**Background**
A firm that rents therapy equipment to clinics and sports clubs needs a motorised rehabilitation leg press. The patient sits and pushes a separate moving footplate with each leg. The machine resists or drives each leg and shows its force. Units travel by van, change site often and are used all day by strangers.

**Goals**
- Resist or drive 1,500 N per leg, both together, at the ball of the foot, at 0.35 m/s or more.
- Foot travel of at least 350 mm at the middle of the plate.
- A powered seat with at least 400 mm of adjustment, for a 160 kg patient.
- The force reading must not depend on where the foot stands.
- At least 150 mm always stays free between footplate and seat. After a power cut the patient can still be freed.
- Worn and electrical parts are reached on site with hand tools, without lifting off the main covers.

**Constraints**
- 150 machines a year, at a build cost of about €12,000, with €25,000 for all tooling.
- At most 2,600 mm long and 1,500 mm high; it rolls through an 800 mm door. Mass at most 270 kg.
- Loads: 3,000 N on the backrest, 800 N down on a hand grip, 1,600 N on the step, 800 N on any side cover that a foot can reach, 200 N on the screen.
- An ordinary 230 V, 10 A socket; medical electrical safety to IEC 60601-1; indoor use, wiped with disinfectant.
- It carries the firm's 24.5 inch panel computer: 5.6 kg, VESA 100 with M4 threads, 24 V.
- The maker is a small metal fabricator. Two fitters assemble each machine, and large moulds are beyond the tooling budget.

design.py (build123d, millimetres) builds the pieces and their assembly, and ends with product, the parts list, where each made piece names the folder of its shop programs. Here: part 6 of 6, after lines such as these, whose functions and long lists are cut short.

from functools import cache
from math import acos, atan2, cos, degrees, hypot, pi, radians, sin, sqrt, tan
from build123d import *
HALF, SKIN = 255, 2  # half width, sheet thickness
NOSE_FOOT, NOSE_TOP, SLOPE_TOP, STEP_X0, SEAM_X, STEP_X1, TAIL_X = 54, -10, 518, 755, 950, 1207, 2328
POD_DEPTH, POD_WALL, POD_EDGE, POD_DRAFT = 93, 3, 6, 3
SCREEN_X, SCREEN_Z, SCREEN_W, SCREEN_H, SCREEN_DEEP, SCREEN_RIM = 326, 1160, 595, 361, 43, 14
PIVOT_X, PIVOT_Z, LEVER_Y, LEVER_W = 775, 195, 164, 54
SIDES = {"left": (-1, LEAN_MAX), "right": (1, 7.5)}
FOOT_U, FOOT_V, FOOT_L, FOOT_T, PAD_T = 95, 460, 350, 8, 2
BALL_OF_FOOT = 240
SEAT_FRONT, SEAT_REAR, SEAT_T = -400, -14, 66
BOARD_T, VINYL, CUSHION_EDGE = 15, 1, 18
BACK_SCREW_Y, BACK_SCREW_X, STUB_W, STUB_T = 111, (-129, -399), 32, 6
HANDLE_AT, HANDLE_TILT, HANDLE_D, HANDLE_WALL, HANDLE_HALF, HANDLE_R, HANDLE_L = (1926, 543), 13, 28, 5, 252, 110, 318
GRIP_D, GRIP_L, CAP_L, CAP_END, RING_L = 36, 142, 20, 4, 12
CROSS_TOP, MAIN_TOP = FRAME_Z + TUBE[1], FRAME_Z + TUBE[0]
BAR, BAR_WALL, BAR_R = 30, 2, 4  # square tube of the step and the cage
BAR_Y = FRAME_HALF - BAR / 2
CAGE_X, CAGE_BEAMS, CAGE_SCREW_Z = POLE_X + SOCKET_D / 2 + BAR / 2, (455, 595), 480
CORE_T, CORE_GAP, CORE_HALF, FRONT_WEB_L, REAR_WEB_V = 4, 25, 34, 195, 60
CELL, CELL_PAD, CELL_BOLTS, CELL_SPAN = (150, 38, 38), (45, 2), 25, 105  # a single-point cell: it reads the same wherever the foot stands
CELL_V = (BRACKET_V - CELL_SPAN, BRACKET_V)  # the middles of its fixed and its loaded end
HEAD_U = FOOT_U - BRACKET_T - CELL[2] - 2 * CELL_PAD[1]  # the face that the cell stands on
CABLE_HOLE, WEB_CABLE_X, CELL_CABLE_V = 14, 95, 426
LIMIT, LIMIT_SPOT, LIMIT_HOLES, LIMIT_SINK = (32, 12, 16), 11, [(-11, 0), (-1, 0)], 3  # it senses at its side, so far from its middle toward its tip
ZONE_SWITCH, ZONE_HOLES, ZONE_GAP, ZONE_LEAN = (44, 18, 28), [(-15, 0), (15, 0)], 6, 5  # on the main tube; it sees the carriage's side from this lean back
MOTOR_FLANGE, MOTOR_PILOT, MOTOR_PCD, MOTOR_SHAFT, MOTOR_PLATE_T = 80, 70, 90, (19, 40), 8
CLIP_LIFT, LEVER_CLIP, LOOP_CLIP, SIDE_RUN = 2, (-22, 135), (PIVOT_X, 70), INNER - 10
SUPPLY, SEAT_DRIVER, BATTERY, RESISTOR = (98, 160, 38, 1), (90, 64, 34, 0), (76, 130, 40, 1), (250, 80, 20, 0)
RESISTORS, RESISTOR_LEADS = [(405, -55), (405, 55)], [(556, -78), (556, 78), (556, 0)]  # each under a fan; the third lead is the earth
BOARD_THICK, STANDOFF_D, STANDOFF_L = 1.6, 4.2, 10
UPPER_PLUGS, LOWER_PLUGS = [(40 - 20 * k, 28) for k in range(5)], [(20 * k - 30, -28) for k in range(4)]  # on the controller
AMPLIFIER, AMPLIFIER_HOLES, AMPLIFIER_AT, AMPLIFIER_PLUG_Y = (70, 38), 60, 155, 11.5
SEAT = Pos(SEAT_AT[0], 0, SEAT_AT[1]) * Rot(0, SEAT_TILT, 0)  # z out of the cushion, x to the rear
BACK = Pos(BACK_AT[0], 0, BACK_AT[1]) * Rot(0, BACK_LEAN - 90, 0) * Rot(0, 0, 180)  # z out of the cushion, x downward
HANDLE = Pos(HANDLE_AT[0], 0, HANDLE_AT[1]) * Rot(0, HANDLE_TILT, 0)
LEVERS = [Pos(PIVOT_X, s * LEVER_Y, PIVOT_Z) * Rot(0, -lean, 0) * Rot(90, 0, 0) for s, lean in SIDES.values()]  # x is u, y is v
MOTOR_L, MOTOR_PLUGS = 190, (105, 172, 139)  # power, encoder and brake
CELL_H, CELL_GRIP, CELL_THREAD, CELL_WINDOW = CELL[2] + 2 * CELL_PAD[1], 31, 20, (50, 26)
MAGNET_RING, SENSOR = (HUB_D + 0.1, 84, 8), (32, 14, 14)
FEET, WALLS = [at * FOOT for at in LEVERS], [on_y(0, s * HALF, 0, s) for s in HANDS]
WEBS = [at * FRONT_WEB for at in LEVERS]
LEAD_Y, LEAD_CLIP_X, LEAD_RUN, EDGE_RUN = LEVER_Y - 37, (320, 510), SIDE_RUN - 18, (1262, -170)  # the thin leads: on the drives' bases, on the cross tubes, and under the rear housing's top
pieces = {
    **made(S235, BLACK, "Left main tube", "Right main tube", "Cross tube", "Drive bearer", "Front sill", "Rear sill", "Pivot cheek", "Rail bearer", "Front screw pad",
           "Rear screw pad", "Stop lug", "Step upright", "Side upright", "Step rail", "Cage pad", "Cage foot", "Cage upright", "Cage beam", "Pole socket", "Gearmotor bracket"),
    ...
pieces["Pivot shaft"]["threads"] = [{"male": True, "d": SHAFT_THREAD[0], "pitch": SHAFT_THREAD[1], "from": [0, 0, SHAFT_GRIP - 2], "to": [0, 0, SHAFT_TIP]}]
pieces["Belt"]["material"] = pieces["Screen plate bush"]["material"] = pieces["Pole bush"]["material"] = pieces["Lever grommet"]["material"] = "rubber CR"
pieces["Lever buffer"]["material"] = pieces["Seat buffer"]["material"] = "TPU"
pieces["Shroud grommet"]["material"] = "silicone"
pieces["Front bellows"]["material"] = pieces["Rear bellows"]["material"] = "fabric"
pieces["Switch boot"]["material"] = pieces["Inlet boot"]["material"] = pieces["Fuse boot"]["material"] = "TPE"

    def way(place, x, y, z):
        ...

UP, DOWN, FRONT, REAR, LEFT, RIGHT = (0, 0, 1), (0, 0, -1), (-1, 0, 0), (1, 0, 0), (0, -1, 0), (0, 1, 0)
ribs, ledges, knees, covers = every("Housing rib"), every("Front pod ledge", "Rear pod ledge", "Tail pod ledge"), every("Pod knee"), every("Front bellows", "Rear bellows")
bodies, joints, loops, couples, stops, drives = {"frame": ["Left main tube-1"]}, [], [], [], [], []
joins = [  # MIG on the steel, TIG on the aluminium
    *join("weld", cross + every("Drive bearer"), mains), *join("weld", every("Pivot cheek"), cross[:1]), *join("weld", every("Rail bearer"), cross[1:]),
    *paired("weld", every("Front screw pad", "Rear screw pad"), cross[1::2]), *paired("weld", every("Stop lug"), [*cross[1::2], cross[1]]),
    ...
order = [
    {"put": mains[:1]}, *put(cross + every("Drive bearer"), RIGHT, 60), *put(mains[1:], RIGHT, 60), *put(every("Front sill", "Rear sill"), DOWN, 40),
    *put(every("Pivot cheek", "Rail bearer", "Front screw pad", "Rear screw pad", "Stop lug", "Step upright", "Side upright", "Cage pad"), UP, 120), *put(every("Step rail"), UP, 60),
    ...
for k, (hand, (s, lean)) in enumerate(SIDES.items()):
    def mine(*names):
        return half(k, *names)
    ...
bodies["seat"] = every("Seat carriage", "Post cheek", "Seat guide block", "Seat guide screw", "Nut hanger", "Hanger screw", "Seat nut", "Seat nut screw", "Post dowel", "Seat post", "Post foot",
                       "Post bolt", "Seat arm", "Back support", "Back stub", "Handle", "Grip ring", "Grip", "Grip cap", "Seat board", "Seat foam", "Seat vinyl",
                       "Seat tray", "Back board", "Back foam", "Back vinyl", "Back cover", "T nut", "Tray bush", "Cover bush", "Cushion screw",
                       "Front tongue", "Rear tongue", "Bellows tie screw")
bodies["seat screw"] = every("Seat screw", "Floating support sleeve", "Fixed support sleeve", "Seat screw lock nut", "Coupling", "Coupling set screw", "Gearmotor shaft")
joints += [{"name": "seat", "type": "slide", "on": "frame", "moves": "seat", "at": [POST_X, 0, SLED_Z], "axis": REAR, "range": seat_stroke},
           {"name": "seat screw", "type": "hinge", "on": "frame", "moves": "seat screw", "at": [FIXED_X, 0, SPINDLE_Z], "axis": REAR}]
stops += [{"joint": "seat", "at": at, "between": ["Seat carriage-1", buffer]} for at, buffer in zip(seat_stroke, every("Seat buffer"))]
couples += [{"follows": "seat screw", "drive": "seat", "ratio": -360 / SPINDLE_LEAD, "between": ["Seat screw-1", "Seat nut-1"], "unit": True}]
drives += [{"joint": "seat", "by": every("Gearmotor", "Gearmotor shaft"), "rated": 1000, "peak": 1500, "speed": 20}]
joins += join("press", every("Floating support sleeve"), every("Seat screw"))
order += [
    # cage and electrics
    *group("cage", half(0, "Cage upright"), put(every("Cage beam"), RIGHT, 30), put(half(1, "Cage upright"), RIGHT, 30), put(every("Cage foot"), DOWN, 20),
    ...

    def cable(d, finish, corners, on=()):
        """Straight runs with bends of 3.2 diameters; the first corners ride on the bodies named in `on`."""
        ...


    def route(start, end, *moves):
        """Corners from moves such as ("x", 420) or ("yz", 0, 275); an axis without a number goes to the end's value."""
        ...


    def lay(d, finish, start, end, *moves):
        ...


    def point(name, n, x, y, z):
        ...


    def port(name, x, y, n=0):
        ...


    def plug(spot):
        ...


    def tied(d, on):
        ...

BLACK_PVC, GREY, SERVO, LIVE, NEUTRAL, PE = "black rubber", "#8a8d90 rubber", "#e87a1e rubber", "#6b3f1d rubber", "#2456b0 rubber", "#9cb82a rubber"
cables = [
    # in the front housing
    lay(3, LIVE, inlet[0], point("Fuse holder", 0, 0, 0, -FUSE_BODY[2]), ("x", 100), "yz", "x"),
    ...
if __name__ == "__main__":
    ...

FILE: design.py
    for k, (hand, (s, _)) in enumerate(SIDES.items()):
        lever, plug_z = f"{hand} lever", STANDOFF_L + BOARD_THICK + 3
        plugs = [point("Servo motor", k, 0, MOTOR_FLANGE / 2 + 14, z) for z in MOTOR_PLUGS]
        brake_port, grommet = port("Servo drive", -13, 0, k), point("Shroud grommet", k, 0, 0, 0)
        cables += [
            lay(7, BLACK_PVC, port("Terminal block", 8 * s, 30), port("Servo drive", -13, 50, k), ("x", 420), "yz", "x"),
            lay(9, SERVO, port("Servo drive", -13, -45, k), plugs[0], ("x", 413), ("xyz", 413, plugs[0].Y, 380), ("xz", 380, 298), "x", "z"),
            lay(6, GREY, port("Servo drive", 13, -45, k), plugs[1], ("x", 427), ("xyz", 427, plugs[1].Y, 375), ("xz", 390, 285), "x", "z"),
            lay(6, BLACK_PVC, point("Braking resistor", k, RESISTOR[0] / 2, grommet.Y - RESISTORS[k][1], RESISTOR[2] / 2), brake_port,
                ("x", grommet.X), ("z", 300), ("xyz", 480, brake_port.Y, brake_port.Z), "x"),
            lay(4, BLACK_PVC, port("Servo drive", -13, -58, k), port("Brake relay", 6 * s, 32), ("x", 398), "yz", "x"),
            lay(4, BLACK_PVC, port("Brake relay", 6 * s, 0), plugs[2], ("x", 325 + 8 * k), ("yz", s * 22, 330), ("xz", plugs[2].X, 284), "y", "z"),
            lay(3, GREY, point("Lever zone switch", k, -ZONE_SWITCH[0] / 2, 0, ZONE_SWITCH[2] / 2), port("Safety relay", -15, 14 + 28 * k),
                ("x", 498), ("xyz", 470, s * BAR_Y, tied(3, MAIN_TOP)), ("x", 300), ("xz", tied(3, CAGE_X + BAR / 2), 260), ("z", 432), ("xy", 256, s * 118), ("x", 362),
                *(["y", "z"] if k else ["yz"]), "x"),
            lay(5, GREY, port("Safety relay", 5 * s, 42), port("Servo drive", 13, 9, k), ("x", 462 + 6 * k), "yz", "x"),
            lay(3, GREY, point("Angle sensor", k, -s * SENSOR[0] / 2, 0, SENSOR[2] / 2), plug(LOWER_PLUGS[2 + k]), ("x", 820), ("yz", -110 + 44 * k, 160), "x", "y", "z"),
        ]
        for n, (x, tip) in enumerate(zip(LEAD_CLIP_X, (-1, 1))):
            lead = point("Lever limit switch", 2 * k + n, -LIMIT[0] / 2, 0, tied(3, 0))
            cables += [lay(3, GREY, lead, port("Servo drive", 13, -10 + 4 * n, k), ("x", lead.X - 14 * tip), ("xy", x + 18 * tip, s * LEAD_Y), ("x", 396 + 6 * n), ("y", s * 107), "z", "y", "x")]
        cell = [(LEVERS[k] * Pos(HEAD_U + CELL_H / 2, v, 0)).position for v in (sum(CELL_V) / 2 - CELL[0] / 2, CELL_CABLE_V)]
        board = [(WEBS[k] * Pos(p)).position for p in ((WEB_CABLE_X, 0, -30), (WEB_CABLE_X, 0, plug_z), (AMPLIFIER_AT - AMPLIFIER[0] / 2, AMPLIFIER_PLUG_Y, plug_z))]
        cables += [cable(4, GREY, cell + board, 5 * [lever])]
        # Down between the core and the cover; a loop in front of the pivot, tied at both ends, takes the swing.
        board = [(WEBS[k] * Pos(AMPLIFIER_AT + AMPLIFIER[0] / 2 + x, AMPLIFIER_PLUG_Y, plug_z)).position for x in (0, 16)]
        down = [(LEVERS[k] * Pos(u, v, s * tied(4, CORE_GAP / 2 + CORE_T))).position for u, v in ((-112, 310), (-104, 230), (LEVER_CLIP[0], LEVER_CLIP[1] + 30), (LEVER_CLIP[0], LEVER_CLIP[1] - 30), (-56, 50))]
        across = [("xy", 870, -60), ("x", 812), ("yz", LOOP_CLIP[1], tied(4, CROSS_TOP))] if k else [("xyz", 830, -LOOP_CLIP[1], tied(4, CROSS_TOP))]
        loop = route(plug(LOWER_PLUGS[k]), (0, 0, 0), ("z", 140 + 8 * k), *across, ("x", 700), ("xyz", 686, s * (LEVER_Y - 20), 182))
        cables += [cable(4, GREY, board + down + loop[::-1], 7 * [lever])]

    product = {
        "name": "Motorised rehabilitation leg press",
        "yearly": 150,
        "pieces": pieces, "bodies": bodies, "joins": joins, "joints": joints, "loops": loops, "couples": couples, "stops": stops, "drives": drives, "cables": cables, "order": order,
        "slings": [[cover, "frame", "seat"] for cover in covers],  # each bellows folds between the housing and the post
        "tools": [*[{"on": f"Footplate-{k + 1}", "at": list((at * Pos(BALL_OF_FOOT, 0, FOOT_T)).position), "payload_kg": 153} for k, at in enumerate(FEET)],
                  {"on": "Seat board-1", "at": list((SEAT * Pos(SEAT_FRONT / 2, 0, SEAT_T)).position), "payload_kg": 160}],
        "carries": [{"on": ["Seat vinyl-1"], "newtons": 1600}],
        "show": [{"move": {"seat": -260}, "seconds": 1.5}, {"move": {"left lever": 33, "right lever": -21}, "seconds": 1.3}, {"move": {"left lever": 2, "right lever": 11}, "seconds": 1.3},
                 {"move": {"left lever": 33.5}, "seconds": 0.9}, {"move": {"left lever": 2, "right lever": -20.5}, "seconds": 1.2}, {"move": {"seat": 0, "left lever": 0, "right lever": 0}, "seconds": 1.3}],
        "spec": {
            "size": [TAIL_X, 2 * (HALF + POD_DEPTH + SKIN), SCREEN_Z + SCREEN_H / 2],
            "grams": 242000,
            "volts": 230, "watts": 2100,
            "mates": [["Screen plate-1", "VESA 100"]],
            "loads": [*[{"on": f"Footplate-{k + 1}", "newtons": 1500, "way": way(at, 0, 0, -1), "at": list((at * Pos(BALL_OF_FOOT, 0, FOOT_T)).position)} for k, at in enumerate(FEET)],
                      {"on": "Back board-1", "newtons": 3000, "way": way(BACK, 0, 0, -1), "at": list((BACK * Pos(BACK_SCREW_X[0], 0, BOARD_T)).position)},
                      {"on": "Handle-1", "newtons": 800, "way": DOWN, "at": list((HANDLE * Pos(GRIP_L / 2 - HANDLE_L, HANDLE_HALF)).position)},
                      {"on": "Step plate-1", "newtons": 1600, "way": DOWN}],
        },
    }
